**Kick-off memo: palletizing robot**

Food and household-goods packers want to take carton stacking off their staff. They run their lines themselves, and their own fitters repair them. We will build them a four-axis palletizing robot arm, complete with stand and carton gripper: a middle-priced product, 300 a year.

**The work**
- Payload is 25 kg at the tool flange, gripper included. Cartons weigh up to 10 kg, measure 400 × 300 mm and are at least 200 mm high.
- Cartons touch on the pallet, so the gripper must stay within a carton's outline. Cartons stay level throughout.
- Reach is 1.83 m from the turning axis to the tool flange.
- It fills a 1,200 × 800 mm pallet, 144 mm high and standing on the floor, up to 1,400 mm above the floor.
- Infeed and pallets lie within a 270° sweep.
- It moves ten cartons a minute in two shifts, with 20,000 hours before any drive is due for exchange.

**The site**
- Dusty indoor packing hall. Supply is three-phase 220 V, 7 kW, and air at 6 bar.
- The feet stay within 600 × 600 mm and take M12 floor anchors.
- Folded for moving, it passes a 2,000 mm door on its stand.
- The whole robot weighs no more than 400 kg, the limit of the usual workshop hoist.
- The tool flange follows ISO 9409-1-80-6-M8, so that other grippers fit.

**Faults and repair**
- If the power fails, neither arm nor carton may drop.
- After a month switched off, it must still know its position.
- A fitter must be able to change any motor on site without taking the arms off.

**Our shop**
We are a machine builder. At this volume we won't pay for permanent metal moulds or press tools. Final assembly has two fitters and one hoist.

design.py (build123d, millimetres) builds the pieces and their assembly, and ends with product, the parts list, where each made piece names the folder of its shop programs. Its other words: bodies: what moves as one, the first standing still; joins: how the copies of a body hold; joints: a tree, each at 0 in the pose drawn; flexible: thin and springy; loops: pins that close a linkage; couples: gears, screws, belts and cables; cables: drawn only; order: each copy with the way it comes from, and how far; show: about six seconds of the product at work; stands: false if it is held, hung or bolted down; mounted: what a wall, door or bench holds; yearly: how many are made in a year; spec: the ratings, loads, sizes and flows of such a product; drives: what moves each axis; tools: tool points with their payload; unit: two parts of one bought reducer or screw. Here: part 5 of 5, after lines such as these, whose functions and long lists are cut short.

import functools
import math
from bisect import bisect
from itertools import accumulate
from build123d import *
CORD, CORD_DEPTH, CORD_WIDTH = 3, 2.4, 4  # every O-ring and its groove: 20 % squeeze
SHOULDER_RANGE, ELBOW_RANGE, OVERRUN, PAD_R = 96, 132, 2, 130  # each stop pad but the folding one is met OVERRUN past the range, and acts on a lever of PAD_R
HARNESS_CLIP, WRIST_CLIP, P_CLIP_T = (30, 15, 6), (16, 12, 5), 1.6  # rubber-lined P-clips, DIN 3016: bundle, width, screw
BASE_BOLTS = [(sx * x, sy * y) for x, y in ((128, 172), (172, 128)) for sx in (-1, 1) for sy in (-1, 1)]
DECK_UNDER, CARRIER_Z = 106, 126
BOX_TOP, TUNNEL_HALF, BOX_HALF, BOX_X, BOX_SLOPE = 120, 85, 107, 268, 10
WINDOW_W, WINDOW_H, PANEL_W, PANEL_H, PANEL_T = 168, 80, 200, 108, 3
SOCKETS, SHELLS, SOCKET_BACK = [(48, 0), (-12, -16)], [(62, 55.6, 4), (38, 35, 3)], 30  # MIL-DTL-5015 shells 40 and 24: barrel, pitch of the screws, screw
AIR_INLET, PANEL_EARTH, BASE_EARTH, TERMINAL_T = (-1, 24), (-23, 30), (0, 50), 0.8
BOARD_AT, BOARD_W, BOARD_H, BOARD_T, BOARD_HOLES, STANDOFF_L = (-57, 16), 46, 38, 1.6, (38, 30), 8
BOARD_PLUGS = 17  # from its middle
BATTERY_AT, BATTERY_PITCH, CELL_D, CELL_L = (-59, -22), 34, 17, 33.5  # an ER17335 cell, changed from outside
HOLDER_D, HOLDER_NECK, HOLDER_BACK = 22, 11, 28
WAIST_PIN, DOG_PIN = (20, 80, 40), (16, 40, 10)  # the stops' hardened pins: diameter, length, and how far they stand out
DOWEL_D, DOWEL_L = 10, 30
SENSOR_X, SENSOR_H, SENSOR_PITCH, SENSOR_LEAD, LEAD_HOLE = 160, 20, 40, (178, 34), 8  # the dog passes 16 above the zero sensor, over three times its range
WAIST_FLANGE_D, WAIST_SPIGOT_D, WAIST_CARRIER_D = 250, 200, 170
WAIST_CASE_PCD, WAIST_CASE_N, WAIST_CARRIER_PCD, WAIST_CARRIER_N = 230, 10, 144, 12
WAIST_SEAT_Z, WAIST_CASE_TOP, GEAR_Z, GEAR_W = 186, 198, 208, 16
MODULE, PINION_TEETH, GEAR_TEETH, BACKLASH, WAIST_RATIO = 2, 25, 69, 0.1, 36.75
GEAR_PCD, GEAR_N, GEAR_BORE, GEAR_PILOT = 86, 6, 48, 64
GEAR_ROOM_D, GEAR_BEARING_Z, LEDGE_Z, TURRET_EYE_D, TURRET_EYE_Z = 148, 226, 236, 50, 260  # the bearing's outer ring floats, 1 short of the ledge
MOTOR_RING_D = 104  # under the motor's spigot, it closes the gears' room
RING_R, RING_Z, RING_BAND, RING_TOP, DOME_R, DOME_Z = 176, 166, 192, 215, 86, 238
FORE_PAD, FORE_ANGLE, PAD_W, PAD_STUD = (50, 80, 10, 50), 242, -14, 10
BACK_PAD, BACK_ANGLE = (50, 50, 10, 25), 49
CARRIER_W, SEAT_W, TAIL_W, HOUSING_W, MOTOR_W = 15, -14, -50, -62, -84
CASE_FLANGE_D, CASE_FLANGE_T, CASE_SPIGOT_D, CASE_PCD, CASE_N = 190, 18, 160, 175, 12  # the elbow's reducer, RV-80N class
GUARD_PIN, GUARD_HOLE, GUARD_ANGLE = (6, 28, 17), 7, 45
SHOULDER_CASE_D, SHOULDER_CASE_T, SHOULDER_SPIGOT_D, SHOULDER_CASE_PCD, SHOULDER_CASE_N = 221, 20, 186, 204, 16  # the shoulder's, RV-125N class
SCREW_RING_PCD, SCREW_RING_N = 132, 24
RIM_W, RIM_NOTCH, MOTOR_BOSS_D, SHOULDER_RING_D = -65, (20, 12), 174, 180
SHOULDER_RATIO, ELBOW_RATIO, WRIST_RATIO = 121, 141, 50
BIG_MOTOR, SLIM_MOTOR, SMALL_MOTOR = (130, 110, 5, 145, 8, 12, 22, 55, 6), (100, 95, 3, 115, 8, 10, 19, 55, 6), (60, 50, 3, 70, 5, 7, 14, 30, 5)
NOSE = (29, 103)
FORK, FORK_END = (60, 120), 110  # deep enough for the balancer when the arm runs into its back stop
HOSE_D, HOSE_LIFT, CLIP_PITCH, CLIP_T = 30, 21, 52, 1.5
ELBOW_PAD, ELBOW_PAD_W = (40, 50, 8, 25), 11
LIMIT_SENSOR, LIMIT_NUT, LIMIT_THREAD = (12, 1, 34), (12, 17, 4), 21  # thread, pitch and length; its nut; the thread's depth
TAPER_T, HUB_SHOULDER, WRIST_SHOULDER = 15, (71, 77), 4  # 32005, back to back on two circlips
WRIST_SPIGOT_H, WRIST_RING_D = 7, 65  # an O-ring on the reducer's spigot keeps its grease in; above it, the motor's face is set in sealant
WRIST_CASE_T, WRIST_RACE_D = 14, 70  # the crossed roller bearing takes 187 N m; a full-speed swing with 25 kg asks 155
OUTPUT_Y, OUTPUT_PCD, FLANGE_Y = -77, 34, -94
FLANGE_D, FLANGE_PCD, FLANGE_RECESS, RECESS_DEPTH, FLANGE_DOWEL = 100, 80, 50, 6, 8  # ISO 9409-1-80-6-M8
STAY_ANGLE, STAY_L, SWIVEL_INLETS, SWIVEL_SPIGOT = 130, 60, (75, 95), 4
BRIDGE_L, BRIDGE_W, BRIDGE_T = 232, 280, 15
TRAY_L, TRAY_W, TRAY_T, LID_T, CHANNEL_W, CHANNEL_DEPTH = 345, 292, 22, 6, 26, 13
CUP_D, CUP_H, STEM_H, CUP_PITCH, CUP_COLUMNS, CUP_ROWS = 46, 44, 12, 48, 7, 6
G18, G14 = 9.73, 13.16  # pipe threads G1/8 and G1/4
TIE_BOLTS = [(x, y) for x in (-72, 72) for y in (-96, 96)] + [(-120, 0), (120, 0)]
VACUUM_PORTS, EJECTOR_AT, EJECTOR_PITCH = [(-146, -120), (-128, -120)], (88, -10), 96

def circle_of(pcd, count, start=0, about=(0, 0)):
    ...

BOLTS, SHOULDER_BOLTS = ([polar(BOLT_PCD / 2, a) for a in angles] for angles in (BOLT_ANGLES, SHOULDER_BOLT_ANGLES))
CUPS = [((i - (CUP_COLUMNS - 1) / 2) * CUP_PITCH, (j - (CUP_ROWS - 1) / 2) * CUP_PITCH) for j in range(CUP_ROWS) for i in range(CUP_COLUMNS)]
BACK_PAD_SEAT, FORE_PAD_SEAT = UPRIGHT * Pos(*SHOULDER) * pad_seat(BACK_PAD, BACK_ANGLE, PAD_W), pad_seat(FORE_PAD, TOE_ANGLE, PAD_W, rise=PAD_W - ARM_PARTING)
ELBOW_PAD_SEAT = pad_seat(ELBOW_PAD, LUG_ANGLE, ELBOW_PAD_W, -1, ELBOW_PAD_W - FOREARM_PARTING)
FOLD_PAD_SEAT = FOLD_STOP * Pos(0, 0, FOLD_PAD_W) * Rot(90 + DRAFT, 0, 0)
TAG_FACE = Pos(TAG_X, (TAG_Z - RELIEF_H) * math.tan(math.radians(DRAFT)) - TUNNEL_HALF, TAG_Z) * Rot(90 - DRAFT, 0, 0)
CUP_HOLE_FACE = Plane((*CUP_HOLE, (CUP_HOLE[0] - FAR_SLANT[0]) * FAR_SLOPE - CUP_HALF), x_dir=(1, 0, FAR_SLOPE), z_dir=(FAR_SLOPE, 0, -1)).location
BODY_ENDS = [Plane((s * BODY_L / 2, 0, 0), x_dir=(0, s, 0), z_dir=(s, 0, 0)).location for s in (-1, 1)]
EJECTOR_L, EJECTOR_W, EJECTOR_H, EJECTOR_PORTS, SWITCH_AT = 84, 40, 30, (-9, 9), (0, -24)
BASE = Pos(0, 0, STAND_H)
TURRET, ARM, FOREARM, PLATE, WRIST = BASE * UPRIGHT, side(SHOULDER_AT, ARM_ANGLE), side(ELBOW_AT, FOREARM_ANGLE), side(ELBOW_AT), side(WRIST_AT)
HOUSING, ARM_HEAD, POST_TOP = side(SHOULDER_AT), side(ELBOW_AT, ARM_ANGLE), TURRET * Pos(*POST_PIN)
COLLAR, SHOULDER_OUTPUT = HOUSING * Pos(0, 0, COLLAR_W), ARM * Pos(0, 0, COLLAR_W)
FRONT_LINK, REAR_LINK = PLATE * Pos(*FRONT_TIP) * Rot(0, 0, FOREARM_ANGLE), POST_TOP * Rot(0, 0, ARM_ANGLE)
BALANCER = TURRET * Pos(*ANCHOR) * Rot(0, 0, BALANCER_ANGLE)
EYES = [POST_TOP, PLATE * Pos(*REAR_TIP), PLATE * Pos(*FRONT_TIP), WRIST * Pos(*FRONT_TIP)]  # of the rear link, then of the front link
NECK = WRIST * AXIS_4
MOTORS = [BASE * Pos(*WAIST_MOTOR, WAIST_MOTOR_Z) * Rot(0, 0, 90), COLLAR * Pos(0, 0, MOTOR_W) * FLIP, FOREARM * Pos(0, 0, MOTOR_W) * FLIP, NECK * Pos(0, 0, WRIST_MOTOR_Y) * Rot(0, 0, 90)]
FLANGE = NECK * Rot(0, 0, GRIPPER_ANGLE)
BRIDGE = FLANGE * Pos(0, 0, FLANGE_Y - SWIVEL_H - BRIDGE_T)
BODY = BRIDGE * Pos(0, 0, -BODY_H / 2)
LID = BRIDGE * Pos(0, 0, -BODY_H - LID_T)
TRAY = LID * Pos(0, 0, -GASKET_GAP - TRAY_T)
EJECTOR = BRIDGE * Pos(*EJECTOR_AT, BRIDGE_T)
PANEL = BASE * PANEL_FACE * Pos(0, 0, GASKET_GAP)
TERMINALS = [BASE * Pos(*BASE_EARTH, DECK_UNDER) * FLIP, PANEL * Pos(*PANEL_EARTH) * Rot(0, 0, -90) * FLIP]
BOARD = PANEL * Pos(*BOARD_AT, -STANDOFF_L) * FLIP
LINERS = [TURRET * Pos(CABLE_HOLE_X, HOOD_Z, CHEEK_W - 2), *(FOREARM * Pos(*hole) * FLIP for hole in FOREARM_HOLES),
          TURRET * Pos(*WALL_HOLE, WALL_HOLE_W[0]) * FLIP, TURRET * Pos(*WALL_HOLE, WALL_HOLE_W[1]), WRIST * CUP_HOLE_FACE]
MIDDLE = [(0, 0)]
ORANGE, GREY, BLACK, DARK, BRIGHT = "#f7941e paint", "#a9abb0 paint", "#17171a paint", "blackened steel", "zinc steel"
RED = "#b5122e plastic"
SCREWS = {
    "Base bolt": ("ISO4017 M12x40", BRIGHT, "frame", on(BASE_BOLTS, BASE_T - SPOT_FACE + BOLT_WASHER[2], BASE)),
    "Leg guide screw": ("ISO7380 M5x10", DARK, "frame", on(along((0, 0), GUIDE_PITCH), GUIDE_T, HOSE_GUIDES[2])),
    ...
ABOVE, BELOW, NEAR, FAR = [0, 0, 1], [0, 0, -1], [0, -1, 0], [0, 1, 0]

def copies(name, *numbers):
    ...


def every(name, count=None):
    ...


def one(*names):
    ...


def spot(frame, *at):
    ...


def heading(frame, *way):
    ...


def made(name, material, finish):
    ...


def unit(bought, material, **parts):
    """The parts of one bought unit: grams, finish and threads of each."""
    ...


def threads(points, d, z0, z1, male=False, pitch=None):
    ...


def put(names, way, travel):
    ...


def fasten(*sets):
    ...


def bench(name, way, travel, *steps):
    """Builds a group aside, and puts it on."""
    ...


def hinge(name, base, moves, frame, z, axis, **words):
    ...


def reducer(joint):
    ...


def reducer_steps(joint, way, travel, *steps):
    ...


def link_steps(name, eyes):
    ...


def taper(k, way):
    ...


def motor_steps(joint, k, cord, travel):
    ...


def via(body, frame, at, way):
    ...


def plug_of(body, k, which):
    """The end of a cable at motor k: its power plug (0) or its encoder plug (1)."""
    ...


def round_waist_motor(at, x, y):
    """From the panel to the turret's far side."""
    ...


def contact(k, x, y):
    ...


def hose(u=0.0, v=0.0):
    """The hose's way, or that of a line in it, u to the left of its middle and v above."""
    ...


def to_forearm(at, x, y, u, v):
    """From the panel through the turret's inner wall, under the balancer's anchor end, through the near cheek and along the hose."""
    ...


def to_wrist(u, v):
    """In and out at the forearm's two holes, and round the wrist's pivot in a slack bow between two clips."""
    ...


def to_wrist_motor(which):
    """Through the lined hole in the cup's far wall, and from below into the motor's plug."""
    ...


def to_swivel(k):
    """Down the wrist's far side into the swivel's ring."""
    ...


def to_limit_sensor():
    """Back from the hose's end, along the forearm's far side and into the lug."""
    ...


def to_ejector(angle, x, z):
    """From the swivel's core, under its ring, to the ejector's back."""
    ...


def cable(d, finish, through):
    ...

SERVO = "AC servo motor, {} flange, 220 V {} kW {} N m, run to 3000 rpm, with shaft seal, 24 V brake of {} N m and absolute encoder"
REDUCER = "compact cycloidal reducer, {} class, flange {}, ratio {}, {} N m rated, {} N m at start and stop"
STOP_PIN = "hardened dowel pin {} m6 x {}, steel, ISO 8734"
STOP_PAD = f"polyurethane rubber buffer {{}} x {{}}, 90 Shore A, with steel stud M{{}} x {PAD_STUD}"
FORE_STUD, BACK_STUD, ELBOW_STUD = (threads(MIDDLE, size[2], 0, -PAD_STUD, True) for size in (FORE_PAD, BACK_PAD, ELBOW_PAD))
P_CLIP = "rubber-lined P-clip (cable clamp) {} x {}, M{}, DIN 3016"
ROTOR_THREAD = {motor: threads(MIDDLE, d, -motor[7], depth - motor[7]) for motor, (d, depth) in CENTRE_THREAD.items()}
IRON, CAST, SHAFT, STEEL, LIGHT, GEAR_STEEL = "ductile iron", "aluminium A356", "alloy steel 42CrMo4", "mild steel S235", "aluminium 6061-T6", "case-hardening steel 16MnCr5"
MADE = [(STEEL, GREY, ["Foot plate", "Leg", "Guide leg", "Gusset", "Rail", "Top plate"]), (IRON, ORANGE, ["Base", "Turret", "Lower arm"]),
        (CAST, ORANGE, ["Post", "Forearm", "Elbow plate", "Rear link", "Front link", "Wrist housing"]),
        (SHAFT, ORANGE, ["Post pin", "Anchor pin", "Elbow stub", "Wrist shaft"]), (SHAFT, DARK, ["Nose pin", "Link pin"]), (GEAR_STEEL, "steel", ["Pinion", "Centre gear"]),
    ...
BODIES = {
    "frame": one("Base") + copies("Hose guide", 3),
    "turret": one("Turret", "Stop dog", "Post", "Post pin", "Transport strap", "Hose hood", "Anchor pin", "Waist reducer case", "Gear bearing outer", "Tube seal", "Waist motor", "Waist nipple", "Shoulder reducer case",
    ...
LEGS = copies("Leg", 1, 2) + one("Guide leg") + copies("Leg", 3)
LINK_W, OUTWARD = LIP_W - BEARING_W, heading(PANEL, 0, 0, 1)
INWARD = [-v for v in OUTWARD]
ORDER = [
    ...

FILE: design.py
    put(one("Top plate"), ABOVE, 20), put(one("Base dowel", "Diamond pin"), ABOVE, 20), put(copies("Hose guide", 3), [1, 0, 0], 10), fasten("Leg guide screw"),
    bench("waist", ABOVE, 40, {"put": one("Turret")},
          bench("waist reducer", BELOW, 80, {"put": reducer("Waist") + one("Waist reducer input")}, put(one("Waist O-ring", "Centre gear"), ABOVE, 20), fasten("Gear screw"), put(one("Gear bearing outer", "Gear bearing inner"), ABOVE, 20)),
          put(one("Target nut"), BELOW, 10), fasten("Waist case screw", "Target screw", "Waist vent plug", "Lashing screw"), put(one("Face O-ring"), BELOW, 10),
          put(every("Dog pin", 2), BELOW, 35), put(one("Stop dog"), BELOW, 50), fasten("Dog screw"), put(one("Waist nipple"), ABOVE, 10),
          bench("base", BELOW, 60, {"put": one("Base")}, put(one("Zero sensor", "Grommet", "Tube O-ring", "Waist stop pin"), ABOVE, 50), fasten("Sensor screw")), fasten("Waist carrier screw"),
          put(one("Cable tube"), BELOW, 260), fasten("Tube screw"), put(one("Earth terminal"), BELOW, 20), fasten("Base earth screw", "Drain plug"), put(one("Tube seal"), ABOVE, 45), put(one("Bell mouth"), ABOVE, 35),
          put(one("Harness clip"), BELOW, 90), fasten("Base clip screw")),
    [put([copy], ABOVE, 40) for copy in every("Base washer", len(BASE_BOLTS)) + every("Base bolt")], put(one("Waist buffer"), ABOVE, 60),
    put(copies("Cable liner", 4) + copies("Harness clip", 2), FAR, 15), put(copies("Cable liner", 5), NEAR, 15), fasten("Turret clip screw"), put(every("Post dowel", 2), NEAR, 25),
    put(one("Shoulder pad"), heading(BACK_PAD_SEAT, 0, 0, 1), 15), reducer_steps("Shoulder", FAR, 100, put(one("Shoulder dowel"), NEAR, 20)), put(copies("Face O-ring", 2), NEAR, 40),
    bench("lower arm", NEAR, 180, {"put": one("Lower arm")}, put(one("Forward pad"), heading(ARM * FORE_PAD_SEAT, 0, 0, 1), 15)),
    fasten("Shoulder bolt", "Grease plug"), motor_steps("Shoulder", 1, "Shoulder O-ring", 45),
    put(every("Fork spacer", 2), NEAR, 110), put(one("Balancer cylinder", "Balancer rod"), heading(BALANCER, 1, 0, 0), 520), put(one("Anchor pin", "Nose pin"), NEAR, 130), fasten("Anchor pin screw", "Nose pin screw"),
    bench("post", NEAR, 150, {"put": one("Post")}, put(one("Post pin"), NEAR, 60), fasten("Post pin screw"), bench("rear link", FAR, 40, link_steps("Rear link", (1, 2))), put(one("End washer"), FAR, 10), fasten("Post end screw")),
    fasten("Post screw"),
    put(one("Motor O-ring"), ABOVE, 20),
    bench("waist motor", ABOVE, 290, {"put": one("Waist motor", "Waist rotor")}, put(one("Pinion"), BELOW, 70), put(copies("End washer", 6), BELOW, 20), fasten("Pinion screw")), fasten("Waist motor screw"),
    put(copies("Hole plug", 3, 4), FAR, 40), put(copies("Elbow pad", 2), heading(ARM * FOLD_PAD_SEAT, 0, 0, 1), 15),
    bench("forearm", FAR, 60, {"put": one("Forearm")}, put(one("Guard pin"), NEAR, 30), reducer_steps("Elbow", NEAR, 100, put(copies("O-ring", 2), FAR, 35)), motor_steps("Elbow", 2, "O-ring", 10), taper(3, FAR), put(one("Wrist cone spacer"), NEAR, 40), taper(4, NEAR),
          put(copies("Shaft seal", 4), FAR, 10), put(copies("Shaft seal", 5), NEAR, 10), put(one("Hose clamp", "Wrist cable clip") + copies("Cable liner", 2, 3), FAR, 15), fasten("Forearm clip screw", "Line clip screw"),
          put(one("Elbow pad"), heading(FOREARM * ELBOW_PAD_SEAT, 0, 0, 1), 15), put(one("Limit sensor"), NEAR, 25), put(one("Sensor nut"), NEAR, 20)),
    fasten("Elbow ring screw"), put(one("Elbow stub"), NEAR, 30), fasten("Elbow bolt"),
    bench("elbow plate", NEAR, 140, {"put": one("Elbow plate")}, taper(1, FAR), put(copies("Circlip", 6), NEAR, 30), put(copies("Taper cup", 2), NEAR, 30),
          put(copies("Shaft seal", 3), FAR, 10), put(every("Link pin", 2), FAR, 20), fasten("Plate pin screw", "Limit screw"),
          put(one("Hose bracket"), NEAR, 80), fasten("Bracket screw"), put(copies("Hose clip", 3), ABOVE, 10), fasten("Bracket clip screw")),
    put(one("Elbow cone spacer"), NEAR, 30), put(copies("Taper cone", 2), NEAR, 30), put(copies("End washer", 5), NEAR, 10), fasten("Stub end screw"), put(one("Elbow cap"), NEAR, 10), fasten("Cap screw"), put(copies("End washer", 2), FAR, 10), fasten("Rear end screw"),
    bench("wrist", [-1, 0, 0], 150, {"put": one("Wrist housing")},
          bench("wrist motor", ABOVE, 170, {"put": one("Wrist motor", "Wrist rotor")}, put(one("Wave generator"), BELOW, 30), put(one("Hub washer"), BELOW, 10), fasten("Wrist input screw")), fasten("Wrist motor screw"),
          put(one("Wrist O-ring"), BELOW, 20), put(one("Circular spline", "Flexspline"), BELOW, 40),
          fasten("Wrist case screw"), put(copies("Link pin", 3), FAR, 20), fasten("Horn pin screw"),
          put(copies("Cable liner", 6), heading(WRIST * CUP_HOLE_FACE, 0, 0, 1), 15), put(copies("Wrist cable clip", 2), FAR, 15), fasten("Wrist clip screw")),
    put(one("Wrist shaft"), NEAR, 160), fasten("Wrist shaft screw"), put(one("Wrist spacer"), FAR, 30), put(copies("End washer", 7), FAR, 10), fasten("Shaft end screw"),
    bench("front link", FAR, 40, link_steps("Front link", (3, 4))), put(copies("End washer", 3, 4), FAR, 10), fasten("Front end screw", "Horn end screw"),
    put(one("Tool flange"), BELOW, 10), fasten("Tool flange screw"), put(one("Flange dowel", "Swivel stay"), BELOW, 20),
    bench("swivel", BELOW, 20, {"put": one("Swivel rotor", "Swivel stator")}, put(copies("Flange dowel", 2), BELOW, 20)), fasten("Stay screw"),
    bench("bridge", BELOW, 70, {"put": one("Bridge plate")}, put(one("Ejector"), ABOVE, 20), fasten("Ejector screw"), put(one("Vacuum switch"), ABOVE, 10)), fasten("Gripper screw"),
    bench("gripper", BELOW, 30, {"put": one("Cup tray")}, put(one("Tray gasket"), ABOVE, 10), put(every("Tie washer", len(TIE_BOLTS)), ABOVE, 10), put(one("Tray lid"), ABOVE, 10), fasten("Lid screw"), put(every("Vacuum fitting", 2), ABOVE, 10),
          bench("gripper body", ABOVE, 30, {"put": one("Gripper body")}, put(every("Gripper dowel", 2), ABOVE, 20), *[put(copies("End plate", k + 1), heading(BODY * end, 0, 0, 1), 10) for k, end in enumerate(BODY_ENDS)],
                fasten("Left end screw", "Right end screw")),
          fasten("Tie bolt"), put(every("Cup stem", len(CUPS)), BELOW, 10), put(every("Bellows cup", len(CUPS)), BELOW, 20)),
    [put([bolt], ABOVE, 75) for bolt in every("Body screw")],  # with the flange at its zero pin, all four stand clear of the wrist
    put(one("Panel gasket"), OUTWARD, 10),
    bench("panel", OUTWARD, 45, {"put": one("Connector panel")}, put(one("Power socket", "Socket", "Battery holder", "Air inlet"), OUTWARD, 35), fasten("Power socket screw", "Socket screw", "Battery screw", "Panel earth screw"),
          put(every("Standoff", 4) + one("Bulkhead nut") + copies("Earth terminal", 2), INWARD, 25), put(one("Earth nut"), INWARD, 10), put(one("Battery board"), INWARD, 20), fasten("Board screw")), fasten("Panel screw"),
    put(one("Battery"), OUTWARD, 40), put(one("Battery cap"), OUTWARD, 10), put(one("Rating plate"), heading(TAG_FACE, 0, 0, 1), 10), fasten("Tag screw"),
    put(one("Cable liner") + every("Hose riser", 2), NEAR, 20),
    put(one("Transport strap", "Hose hood") + every("Hole plug", 2) + every("Hose guide", 2) + every("Hose clip", 2), NEAR, 20), fasten("Strap screw", "Transport screw", "Hood screw", "Hood nose screw", "Guide screw", "Arm clip screw"),
    put(one("Hose collar"), NEAR, 45),
]
SUPPLY, SIGNAL, TUBING, EARTH = "black rubber", "#2b2b2e plastic", "#1f5fd0 plastic", "#9cc42a plastic"

product = {
    "name": "Four-axis palletizing robot",
    "yearly": 300,
    "pieces": {
        **{key: entry for material, finish, names in MADE for name in names for key, entry in made(name, material, finish).items()},
        **{name: {"bought": size, "finish": finish} for name, (size, finish, *_) in SCREWS.items()},
        **unit(SERVO.format(BIG_MOTOR[0], 2, 7.7, 12), "steel", Waist_motor=(8200, BLACK), Waist_rotor=(2600, "steel", ROTOR_THREAD[BIG_MOTOR])),
        **unit(SERVO.format(BIG_MOTOR[0], 1.8, 11.5, 16), "steel", Shoulder_motor=(9500, BLACK), Shoulder_rotor=(3200, "steel", ROTOR_THREAD[BIG_MOTOR])),
        **unit(SERVO.format(SLIM_MOTOR[0], 2, 6.4, 8), "steel", Elbow_motor=(5000, BLACK), Elbow_rotor=(1500, "steel", ROTOR_THREAD[SLIM_MOTOR])),
        **unit("AC servo motor, 60 flange, 220 V 400 W 1.27 N m, with shaft seal, 24 V brake and absolute encoder", "steel", Wrist_motor=(1200, BLACK), Wrist_rotor=(400, "steel", ROTOR_THREAD[SMALL_MOTOR])),
        **unit(f"hollow cycloidal reducer, flange {WAIST_FLANGE_D}, ratio {WAIST_RATIO}", "steel", Waist_reducer_case=(7500, DARK),
               Waist_reducer_carrier=(10500, "steel", threads(circle_of(WAIST_CARRIER_PCD, WAIST_CARRIER_N), 10, CARRIER_Z, CARRIER_Z + 19)),
               Waist_reducer_input=(1000, "steel", threads(circle_of(GEAR_PCD, GEAR_N), 6, GEAR_Z, WAIST_CASE_TOP - 1))),
        **unit(REDUCER.format("RV-125N", SHOULDER_CASE_D, SHOULDER_RATIO, 1225, 3062), "steel", Shoulder_reducer_case=(5400, DARK), Shoulder_reducer_carrier=(8500, "steel"), Shoulder_reducer_input=(350, "steel")),
        **unit(REDUCER.format("RV-80N", CASE_FLANGE_D, ELBOW_RATIO, 784, 1960) + f", with an extra hole of {GUARD_HOLE} in its flange", "steel", Elbow_reducer_case=(3200, DARK), Elbow_reducer_input=(350, "steel"),
               Elbow_reducer_carrier=(6800, "steel", threads(BOLTS, 10, CARRIER_W, CARRIER_W - 20), threads(circle_of(SCREW_RING_PCD, SCREW_RING_N), 6, CARRIER_W, CARRIER_W - 14))),
        **unit(f"strain wave reducer, size 20, ratio {WRIST_RATIO}, high-torque series, 33 N m rated, 73 N m at start and stop, with crossed roller bearing {WRIST_RACE_D} for 187 N m", "steel",
               Circular_spline=(640, ORANGE), Wave_generator=(110, "steel"),
               Flexspline=(480, "steel", threads(circle_of(OUTPUT_PCD, 6), 6, OUTPUT_Y, OUTPUT_Y + 12))),
        **unit("gas spring balancer with charging valve, 5000 N, stroke 80, eyes 20 with spherical plain bearings", "steel", Balancer_cylinder=(3000, BLACK), Balancer_rod=(800, "chrome")),
        **unit("thin section ball bearing 6811, 55 x 72 x 9", "bearing steel 100Cr6", Gear_bearing_inner=(33, "steel"), Gear_bearing_outer=(50, "steel")),
        **unit("taper roller bearing 32005, 25 x 47 x 15", "bearing steel 100Cr6", Taper_cup=(38, "steel"), Taper_cone=(72, "steel")),
        "Link bearing inner": {"bought": "BEARING 6005"},
        "Link bearing outer": {"bought": "BEARING 6005"},
        "Circlip": {"bought": "bore circlip DIN 472 47 x 1.75, groove 49.5 x 1.85", "material": "spring steel", "grams": 6.5, "finish": DARK, "flexible": True},
        "O-ring": {"bought": "ORING 155x3"},
        "Waist O-ring": {"bought": "ORING 195x3"},
        "Shoulder O-ring": {"bought": f"ORING {SHOULDER_RING_D}x{CORD}"},
        "Face O-ring": {"bought": "ORING 120x3"},
        "Tube O-ring": {"bought": "ORING 44x3"},
        "Motor O-ring": {"bought": f"ORING {MOTOR_RING_D}x{CORD}"},
        "Wrist O-ring": {"bought": f"ORING {WRIST_RING_D}x{CORD}"},
        "Tie washer": {"bought": "ISO7089 M6"},
        "Earth nut": {"bought": "ISO4032 M5"},
        "Target nut": {"bought": "ISO4035 M12"},
        "Base washer": {"bought": "ISO7089 M12"},
        **{name: {"bought": f"ISO2338 {DOWEL_D}x{DOWEL_L}"} for name in ("Base dowel", "Post dowel", "Shoulder dowel")},
        **{name: {"bought": "ISO2338 8x24"} for name in ("Flange dowel", "Gripper dowel")},
        "Guard pin": {"bought": f"ISO2338 {GUARD_PIN[0]}x{GUARD_PIN[1]}"},
        **unit("rotary shaft seal 35 x 52 x 7, type A, nbr", "rubber NBR", Shaft_seal=(18, "black rubber")),
        **unit("rotary shaft seal 45 x 62 x 8, type A, nbr", "rubber NBR", Tube_seal=(24, "black rubber")),
        **unit("diamond locating pin 10 m6 x 30", "bearing steel 100Cr6", Diamond_pin=(15, "steel")),
        **unit(STOP_PIN.format(*WAIST_PIN), "bearing steel 100Cr6", Waist_stop_pin=(196, "steel")),
        **unit(STOP_PIN.format(*DOG_PIN), "bearing steel 100Cr6", Dog_pin=(63, "steel")),
        **unit("polyurethane rubber buffer cap 30 x 58, for a pin of 20", "rubber", Waist_buffer=(35, "#e0401c plastic")),
        **unit(STOP_PAD.format(*FORE_PAD), "rubber", Forward_pad=(235, "black rubber", FORE_STUD)),
        **unit(STOP_PAD.format(*BACK_PAD), "rubber", Shoulder_pad=(165, "black rubber", BACK_STUD)),
        **unit(STOP_PAD.format(*ELBOW_PAD), "rubber", Elbow_pad=(100, "black rubber", ELBOW_STUD)),
        **unit(P_CLIP.format(*HARNESS_CLIP), "steel", Harness_clip=(22, BRIGHT)),
        **unit(P_CLIP.format(*WRIST_CLIP), "steel", Wrist_cable_clip=(10, BRIGHT)),
        **unit("rubber cable grommet 38 x 34, with rim", "rubber EPDM", Cable_liner=(5, "black rubber")),
        **unit("crimp ring terminal M5, 1.5-2.5 mm2", "copper", Earth_terminal=(0.9, "tin")),
        **unit("split collar for corrugated conduit 30", "zinc", Hose_collar=(42, "chrome")),
        **unit("two-part ribbed clamp for corrugated conduit 30", "PA6-GF30", Hose_clamp=(12, "black plastic")),
        **unit("rotary feed-through with slip ring, ISO 9409-1-80-6-M8, one air passage for tube 8 and six 24 V 1 A lines", LIGHT, Swivel_rotor=(700, BLACK), Swivel_stator=(450, BLACK)),
        **unit("hexagon standoff M6 x 60 + 10, male and female", "brass C360", Swivel_stay=(42, "chrome", threads(MIDDLE, 6, 0, -10, True), threads(MIDDLE, 6, STAY_L, STAY_L - 12))),
        **unit("grease nipple DIN 71412 A M6", "steel", **{name: (3, BRIGHT, threads(MIDDLE, 6, 0, -5, True)) for name in ("Flange_nipple", "Waist_nipple")}),
        **unit("rubber blanking plug 46", "rubber EPDM", Hole_plug=(8, "black rubber")),
        **unit("rubber cable grommet 8 x 4", "rubber EPDM", Grommet=(0.6, "black rubber")),
        **unit("two-part rubber-lined clamp for corrugated conduit 30", "steel", Hose_clip=(45, BRIGHT)),
        **unit("inductive proximity sensor, 24 V PNP, range 5", "PA6-GF30", Zero_sensor=(70, "black plastic")),
        **unit("inductive proximity sensor M12 x 1, short, 24 V PNP, normally closed, range 4, with lock nut and three-core lead", "brass C360",
               Limit_sensor=(22, "chrome", threads(MIDDLE, LIMIT_SENSOR[0], 0, -LIMIT_SENSOR[2], True, LIMIT_SENSOR[1])), Sensor_nut=(4, "chrome", threads(MIDDLE, LIMIT_NUT[0], 0, LIMIT_NUT[2], False, LIMIT_SENSOR[1]))),
        **unit("keyed circular flange socket with cable clamp, MIL-DTL-5015 insert 40-10, 500 V, 9 poles of 46 A, 16 of 13 A and 4 of 80 A for earth", LIGHT, Power_socket=(260, "#3d4238 paint")),
        **unit("keyed circular flange socket with cable clamp, MIL-DTL-5015 insert 24-28, 24 poles, 250 V 13 A", "zinc", Socket=(85, "#3d4238 paint")),
        **unit("lithium encoder battery ER17335, 3.6 V 1.7 Ah", "steel", Battery=(18, "black plastic")),
        **unit("panel holder with screw cap for one ER17335, with lead and plug", "ABS", Battery_holder=(12, "black plastic", threads(MIDDLE, HOLDER_D, 3, HOLDER_NECK, True, 1)),
               Battery_cap=(3, "black plastic", threads(MIDDLE, HOLDER_D, 5, HOLDER_NECK, False, 1))),
        **unit("hexagon standoff M3 x 8 + 3, male and female", "brass C360", Standoff=(1.5, "brass", threads(MIDDLE, 3, 0, -PANEL_T, True), threads(MIDDLE, 3, STANDOFF_L, STANDOFF_L - 6))),

        **unit("push-in bulkhead union G1/4, tube 8", "brass C360", Air_inlet=(28, "chrome", threads(MIDDLE, G14, 0, -10, True, 1.337))),
        **unit("lock nut G1/4", "brass C360", Bulkhead_nut=(6, "chrome", threads(MIDDLE, G14, 0, 6, False, 1.337))),
        **unit("push-in fitting G1/8 with sealing ring, tube 8", "brass C360", Vacuum_fitting=(14, "chrome", threads(MIDDLE, G18, 0, -6, True, 0.907))),
        **unit("compact vacuum ejector, 6 bar, with filter and 24 V 2 W suction and blow-off valves", "PA6-GF30", Ejector=(220, "black plastic", threads([SWITCH_AT], G18, EJECTOR_H, EJECTOR_H - 8, False, 0.907))),
        **unit("digital vacuum switch, 30 square, G1/8, 24 V PNP", "PA6-GF30", Vacuum_switch=(40, "white plastic", threads([SWITCH_AT], G18, EJECTOR_H, EJECTOR_H - 7, True, 0.907))),
        **unit("barbed cup stem G1/8 with sealing ring and self-closing valve", "acetal (POM)", Cup_stem=(4, "white plastic", threads(MIDDLE, G18, 0, 7, True, 0.907))),
        **unit("bellows suction cup 46, 2.5 folds", "silicone", Bellows_cup=(22, RED)),
    },
    "bodies": {body: names + [copy for name, entry in SCREWS.items() if entry[2] == body for copy in every(name)] for body, names in BODIES.items()},
    "joins": [
        *[[LEGS[k], other, "weld"] for k in range(4) for other in [f"Foot plate-{k + 1}", "Top plate-1"] + copies("Gusset", *range(4 * k + 1, 4 * k + 5))],
        *[[f"Foot plate-{k // 4 + 1}", f"Gusset-{k + 1}", "weld"] for k in range(16)],
        *[[f"Rail-{k + 1}", LEGS[leg], "weld"] for k in range(8) for leg in ((1, 3), (0, 1), (0, 2), (2, 3))[k % 4]],
        *[[rail, "Top plate-1", "weld"] for rail in copies("Rail", 5, 6, 7, 8)],
        *[[pin, "Top plate-1", "press"] for pin in one("Base dowel", "Diamond pin")],
        *[["Waist stop pin-1", other, "press"] for other in one("Base", "Waist buffer")],
        *[[liner, seat, "press"] for liner, seat in zip(every("Cable liner", len(LINERS)), one("Turret", "Forearm", "Forearm", "Turret", "Turret", "Wrist housing"))],
        *[[pin, "Turret-1", "press"] for pin in every("Dog pin", 2) + every("Post dowel", 2)],
        *[[pin, "Gripper body-1", "press"] for pin in every("Gripper dowel", 2)],
        ["Guard pin-1", "Forearm-1", "press"], ["Shoulder dowel-1", "Shoulder reducer carrier-1", "press"], ["Flange dowel-2", "Swivel rotor-1", "press"],
        ["Flange dowel-1", "Tool flange-1", "press"], ["Grommet-1", "Base-1", "press"], ["Tube seal-1", "Turret-1", "press"], ["Bell mouth-1", "Turret-1", "press"], ["Gear bearing inner-1", "Centre gear-1", "press"],
        *[[f"Shaft seal-{k + 1}", seat, "press"] for k, seat in enumerate(one("Shoulder flange", "Elbow flange", "Elbow plate", "Forearm", "Forearm"))],
        *[[f"Taper cup-{k + 1}", seat, "press"] for k, seat in enumerate(one("Elbow plate", "Elbow plate", "Forearm", "Forearm"))],
        *[[f"Link bearing outer-{k + 1}", one("Rear link", "Front link")[k // 4], "press"] for k in range(8)],
        *[[plug, "Lower arm-1", "press"] for plug in every("Hole plug", 4)],
        *[[cup, stem, "press"] for cup, stem in zip(every("Bellows cup", len(CUPS)), every("Cup stem", len(CUPS)))],
    ],
    "joints": [
        hinge("waist", "frame", "turret", BASE, RING_Z, ABOVE, range=[-155, 155]),
        # The controller also keeps the forearm within 85 degrees below and 25 above level: elbow from shoulder - 49 to shoulder + 61. The zero pins fit at shoulder 31, elbow 67 and flange -40.
        hinge("shoulder", "turret", "lower arm", SHOULDER_OUTPUT, SEAT_W, NEAR, range=[0, SHOULDER_RANGE], after={"elbow": 61}),
        hinge("elbow", "lower arm", "forearm", FOREARM, SEAT_W, FAR, range=[0, ELBOW_RANGE], after={"shoulder": 71}),
        hinge("rear link", "turret", "rear link", POST_TOP, LINK_W, NEAR),
        hinge("elbow plate", "lower arm", "elbow plate", PLATE, HUB_SHOULDER[0], NEAR),
        hinge("front link", "elbow plate", "front link", FRONT_LINK, LINK_W, NEAR),
        hinge("wrist", "forearm", "wrist", WRIST, 0, NEAR),
        hinge("flange", "wrist", "flange", NECK, OUTPUT_Y + 6, ABOVE, range=[-360, 360]),
        hinge("balancer", "turret", "balancer", BALANCER, sum(FORK) / 2, NEAR),
        {"name": "balancer rod", "type": "slide", "on": "balancer", "moves": "balancer rod", "at": spot(BALANCER, 310, 0, sum(FORK) / 2), "axis": heading(BALANCER, 1, 0, 0), "range": [-58, 18]},
        hinge("centre gear", "turret", "centre gear", BASE, GEAR_BEARING_Z + 4, ABOVE),
        hinge("waist rotor", "turret", "waist rotor", MOTORS[0], 10, ABOVE),
        hinge("shoulder rotor", "turret", "shoulder rotor", MOTORS[1], 10, NEAR),
        hinge("elbow rotor", "forearm", "elbow rotor", MOTORS[2], 10, NEAR),
        hinge("wrist rotor", "wrist", "wrist rotor", MOTORS[3], 5, ABOVE),
    ],
    "loops": [
        {"between": ["rear link", "elbow plate"], "at": spot(EYES[1], 0, 0, LINK_W), "axis": NEAR},
        {"between": ["front link", "wrist"], "at": spot(EYES[3], 0, 0, LINK_W), "axis": NEAR},
        {"between": ["balancer rod", "lower arm"], "at": spot(ARM, *NOSE, sum(FORK) / 2), "axis": NEAR},
    ],
    "couples": [
        {"follows": "centre gear", "drive": "waist", "ratio": -WAIST_RATIO, "between": one("Waist reducer input", "Waist reducer carrier"), "unit": True},
        {"follows": "waist rotor", "drive": "centre gear", "ratio": -GEAR_TEETH / PINION_TEETH, "between": one("Pinion", "Centre gear")},
        {"follows": "shoulder rotor", "drive": "shoulder", "ratio": SHOULDER_RATIO, "between": one("Shoulder reducer input", "Shoulder reducer carrier"), "unit": True},
        {"follows": "elbow rotor", "drive": "elbow", "ratio": ELBOW_RATIO, "between": one("Elbow reducer input", "Elbow reducer carrier"), "unit": True},
        {"follows": "wrist rotor", "drive": "flange", "ratio": -WRIST_RATIO, "between": one("Wave generator", "Flexspline"), "unit": True},
    ],
    # The drives cap each torque within what its reducer bears. The balancer takes 385 N m off the shoulder at full reach.
    "drives": [
        {"joint": "waist", "by": one("Waist motor", "Waist rotor"), "rated": 620, "peak": 1860, "speed": 175, "brake": True},
        {"joint": "shoulder", "by": one("Shoulder motor", "Shoulder rotor"), "rated": 1100, "peak": 1960, "speed": 135, "brake": True},
        {"joint": "elbow", "by": one("Elbow motor", "Elbow rotor"), "rated": 600, "peak": 1500, "speed": 123, "brake": True},
        {"joint": "flange", "by": one("Wrist motor", "Wrist rotor"), "rated": 33, "peak": 73, "speed": 300, "brake": True},
    ],
    "tools": [{"on": "Tool flange-1", "at": spot(FLANGE, 0, 0, FLANGE_Y), "payload_kg": 25}],
    # The cabinet, left out, holds the fuses, the four servo drives, the brake outputs and the safety relay. The stop buttons and the fence's gate cut the drives and let the brakes close; the vacuum stays on.
    # Power socket: three phases of 220 V to each motor, from its own drive. Waist 7.5 A (22 A peak), shoulder 12 A (21 A) and elbow 11 A (24 A) on 1.5 mm2 and the nine 46 A poles; wrist 2.8 A (8.4 A peak) on 0.75 mm2 and 13 A poles.
    #   Two more cores in each of these cables carry 24 V to the brake, on eight 13 A poles: 0.9 A for each large motor, 0.3 A for the wrist's.
    #   The motors' earth cores share two of the four earth poles. Base and panel each have their own pole, earth wire and screw, on bare metal.
    # Socket, for signals, whose smaller shell doesn't take the power plug: 5 V 0.3 A and a serial pair from each drive to its encoder (16 poles);
    #   24 V 1 A from the cabinet's supply for the zero sensor (one input), the ejector's valves (two outputs) and the vacuum switch (one input, on a three-core lead).
    #   The forearm's limit sensor is wired to the over-travel inputs of the elbow's and the shoulder's drives (one pole), which then brake at peak torque; so does a broken lead.
    # Battery board: 3.6 V from the battery, through a fuse and a diode, to each encoder's own BAT+ and BAT- input, 0.025 mA each.
    #   These run on a third pair in each encoder cable, which leaves it in the socket's cable clamp for the board, and meets neither the 5 V cores nor the cabinet.
    # Air: 6 bar from the inlet through the swivel to the ejector, and vacuum from there to the cup tray. The suction valve is open without current.
    # The hose is fast at the hood and in all four clamps. Each of its three bows is long enough for the whole range of the joint that it spans.
    "cables": [
        cable(HOSE_D, "#ecebee plastic", hose()),
        cable(10, SUPPLY, round_waist_motor(contact(0, 10, -8), -7, 6.5) + [via("turret", BASE, (56, 214, 380), (-0.6, 0, 1)), plug_of("turret", 0, 0)]),
        cable(7, SIGNAL, round_waist_motor(contact(1, 2, -11), -11.5, -1) + [via("turret", BASE, (70, 216, 410), (-0.6, 0, 1)), plug_of("turret", 0, 1)]),
        cable(10, SUPPLY, round_waist_motor(contact(0, 12, 6), 2.5, 9.5) + [via("turret", BASE, (0, 312, 335), (-1, 0.35, 0.2)), plug_of("turret", 1, 0)]),
        cable(7, SIGNAL, round_waist_motor(contact(1, 8, 7), 10, 4) + [via("turret", BASE, (10, 350, 330), (-1, 0.6, 0.2)), plug_of("turret", 1, 1)]),
        cable(10, SUPPLY, to_forearm(contact(0, -4, 12), 8, -6, 0, 6) + [via("forearm", FOREARM, (245, -15, -175), (0, 0.2, -1)), plug_of("forearm", 2, 0)]),
        cable(7, SIGNAL, to_forearm(contact(1, -9, 3), 1, -11.5, 8, 1) + [via("forearm", FOREARM, (260, -25, -200), (0, 0.2, -1)), plug_of("forearm", 2, 1)]),
        cable(7, SUPPLY, to_forearm(contact(0, -4, -2), 2, 0.5, -8, 1) + to_wrist(3, 3) + to_wrist_motor(0)),
        cable(6, SIGNAL, to_forearm(contact(1, 9, -3), -4.5, -1, -4, -7) + to_wrist(-3.5, 3.5) + to_wrist_motor(1)),
        cable(5, SIGNAL, to_forearm(contact(1, -7, -6), -0.5, -5, -1, -2) + to_wrist(4, -3) + to_swivel(0)),
        cable(8, TUBING, to_forearm(AIR_INLET, -7, -8, 5, -6) + to_wrist(-2.5, -3) + to_swivel(1)),
        cable(4, SIGNAL, to_forearm(contact(1, -4, 8), 13, -1, 7, 7) + to_limit_sensor()),
        cable(5, SIGNAL, to_ejector(95, 17, 9)),
        cable(3, SIGNAL, [via("flange", EJECTOR, (0, 14, EJECTOR_H), (0, 0, 1)), via("flange", EJECTOR, (0, SWITCH_AT[1] + 15, EJECTOR_H + 16), (0, -1, 0))]),
        cable(8, TUBING, to_ejector(80, EJECTOR_PORTS[0], 20)),
        *[cable(8, TUBING, [via("flange", EJECTOR, (x, -EJECTOR_L / 2 - 10, 20), (0, -1, 0)), via("flange", BRIDGE, (-40, -104 + x, BRIDGE_T + 30), (-1, -0.1, 0.1)), via("flange", LID, (*port, LID_T + 20), (0, 0, -1))]) for x, port in zip(EJECTOR_PORTS, VACUUM_PORTS)],
        cable(4, SIGNAL, [via("frame", PANEL, (*contact(1, 0, 11), 3 - SOCKET_BACK), (0, 0, -1)), *[via("frame", BASE, (*SENSOR_LEAD, BOX_TOP + z), (0, 0, 1)) for z in (-12, 4)], via("frame", BASE, (SENSOR_X + 16, 14, BOX_TOP + 20), (0, -1, 0))]),
        *[cable(1.5, finish, [via("frame", PANEL, (BATTERY_AT[0] - 4 * end, BATTERY_AT[1], PANEL_T - HOLDER_BACK), (0, 0, -1)), via("frame", BOARD, (-BOARD_PLUGS, end, BOARD_T + 6), (0, 0, -1))]) for end, finish in ((1, "red plastic"), (-1, "black plastic"))],
        cable(5, SIGNAL, [via("frame", BOARD, (BOARD_PLUGS, 0, BOARD_T + 6), (0, 0, 1)), via("frame", PANEL, (-26, 0, -50), (1, -1.1, 0)), via("frame", PANEL, (*SOCKETS[1], 3 - SOCKET_BACK), (0, 0, 1))]),
        cable(3, EARTH, [via("frame", PANEL, (*contact(0, 6, 22), 3 - SOCKET_BACK), (0, 0, -1)), via("frame", BASE, (80, BASE_EARTH[1], 80), (-1, 0, 0.3)), via("frame", TERMINALS[0], (17, 0, 2.5), (-1, 0, 0))]),
        cable(3, EARTH, [via("frame", PANEL, (*contact(0, -21, 8), 3 - SOCKET_BACK), (0, 0, -1)), via("frame", PANEL, (4, 10, -44), (-1, 0, 0)), via("frame", TERMINALS[1], (17, 0, 4), (-0.3, 0, -1))]),
    ],
    "order": [step for entry in ORDER for step in (entry if isinstance(entry, list) else [entry])],
    "show": [
        {"move": {"waist": 50, "shoulder": 45, "elbow": 55}, "seconds": 1.2},
        {"move": {"shoulder": 72, "elbow": 58, "flange": -40}, "seconds": 0.7},
        {"move": {"shoulder": 45, "elbow": 62}, "seconds": 0.7},
        {"move": {"waist": -110, "flange": 140}, "seconds": 1.4},
        {"move": {"shoulder": 86, "elbow": 52}, "seconds": 0.8},
        {"move": {"shoulder": 40, "elbow": 50}, "seconds": 0.6},
        {"move": {"waist": 0, "shoulder": 0, "elbow": 0, "flange": 0}, "seconds": 1.2},
    ],
    "stands": False,
    "mounted": every("Foot plate", 4),
    "spec": {"grams": 339000, "volts": 220, "watts": 7000, "mates": [["Tool flange-1", f"PCD {FLANGE_PCD}"]],
             "loads": [{"on": "Tool flange-1", "newtons": 500, "way": BELOW, "at": spot(FLANGE, 0, 0, FLANGE_Y)},  # the payload at 2 g
                       {"on": "Cup tray-1", "newtons": 650, "way": FAR, "at": spot(TRAY, 0, 0, 0)}],  # and in a full-speed swing
             "flows": [{"of": "air", "bar": 0.8, "in": spot(TRAY, *CUPS[-1], -STEM_H - 5), "out": spot(LID, *VACUUM_PORTS[0], LID_T + 10), "bore": 4}]},
}
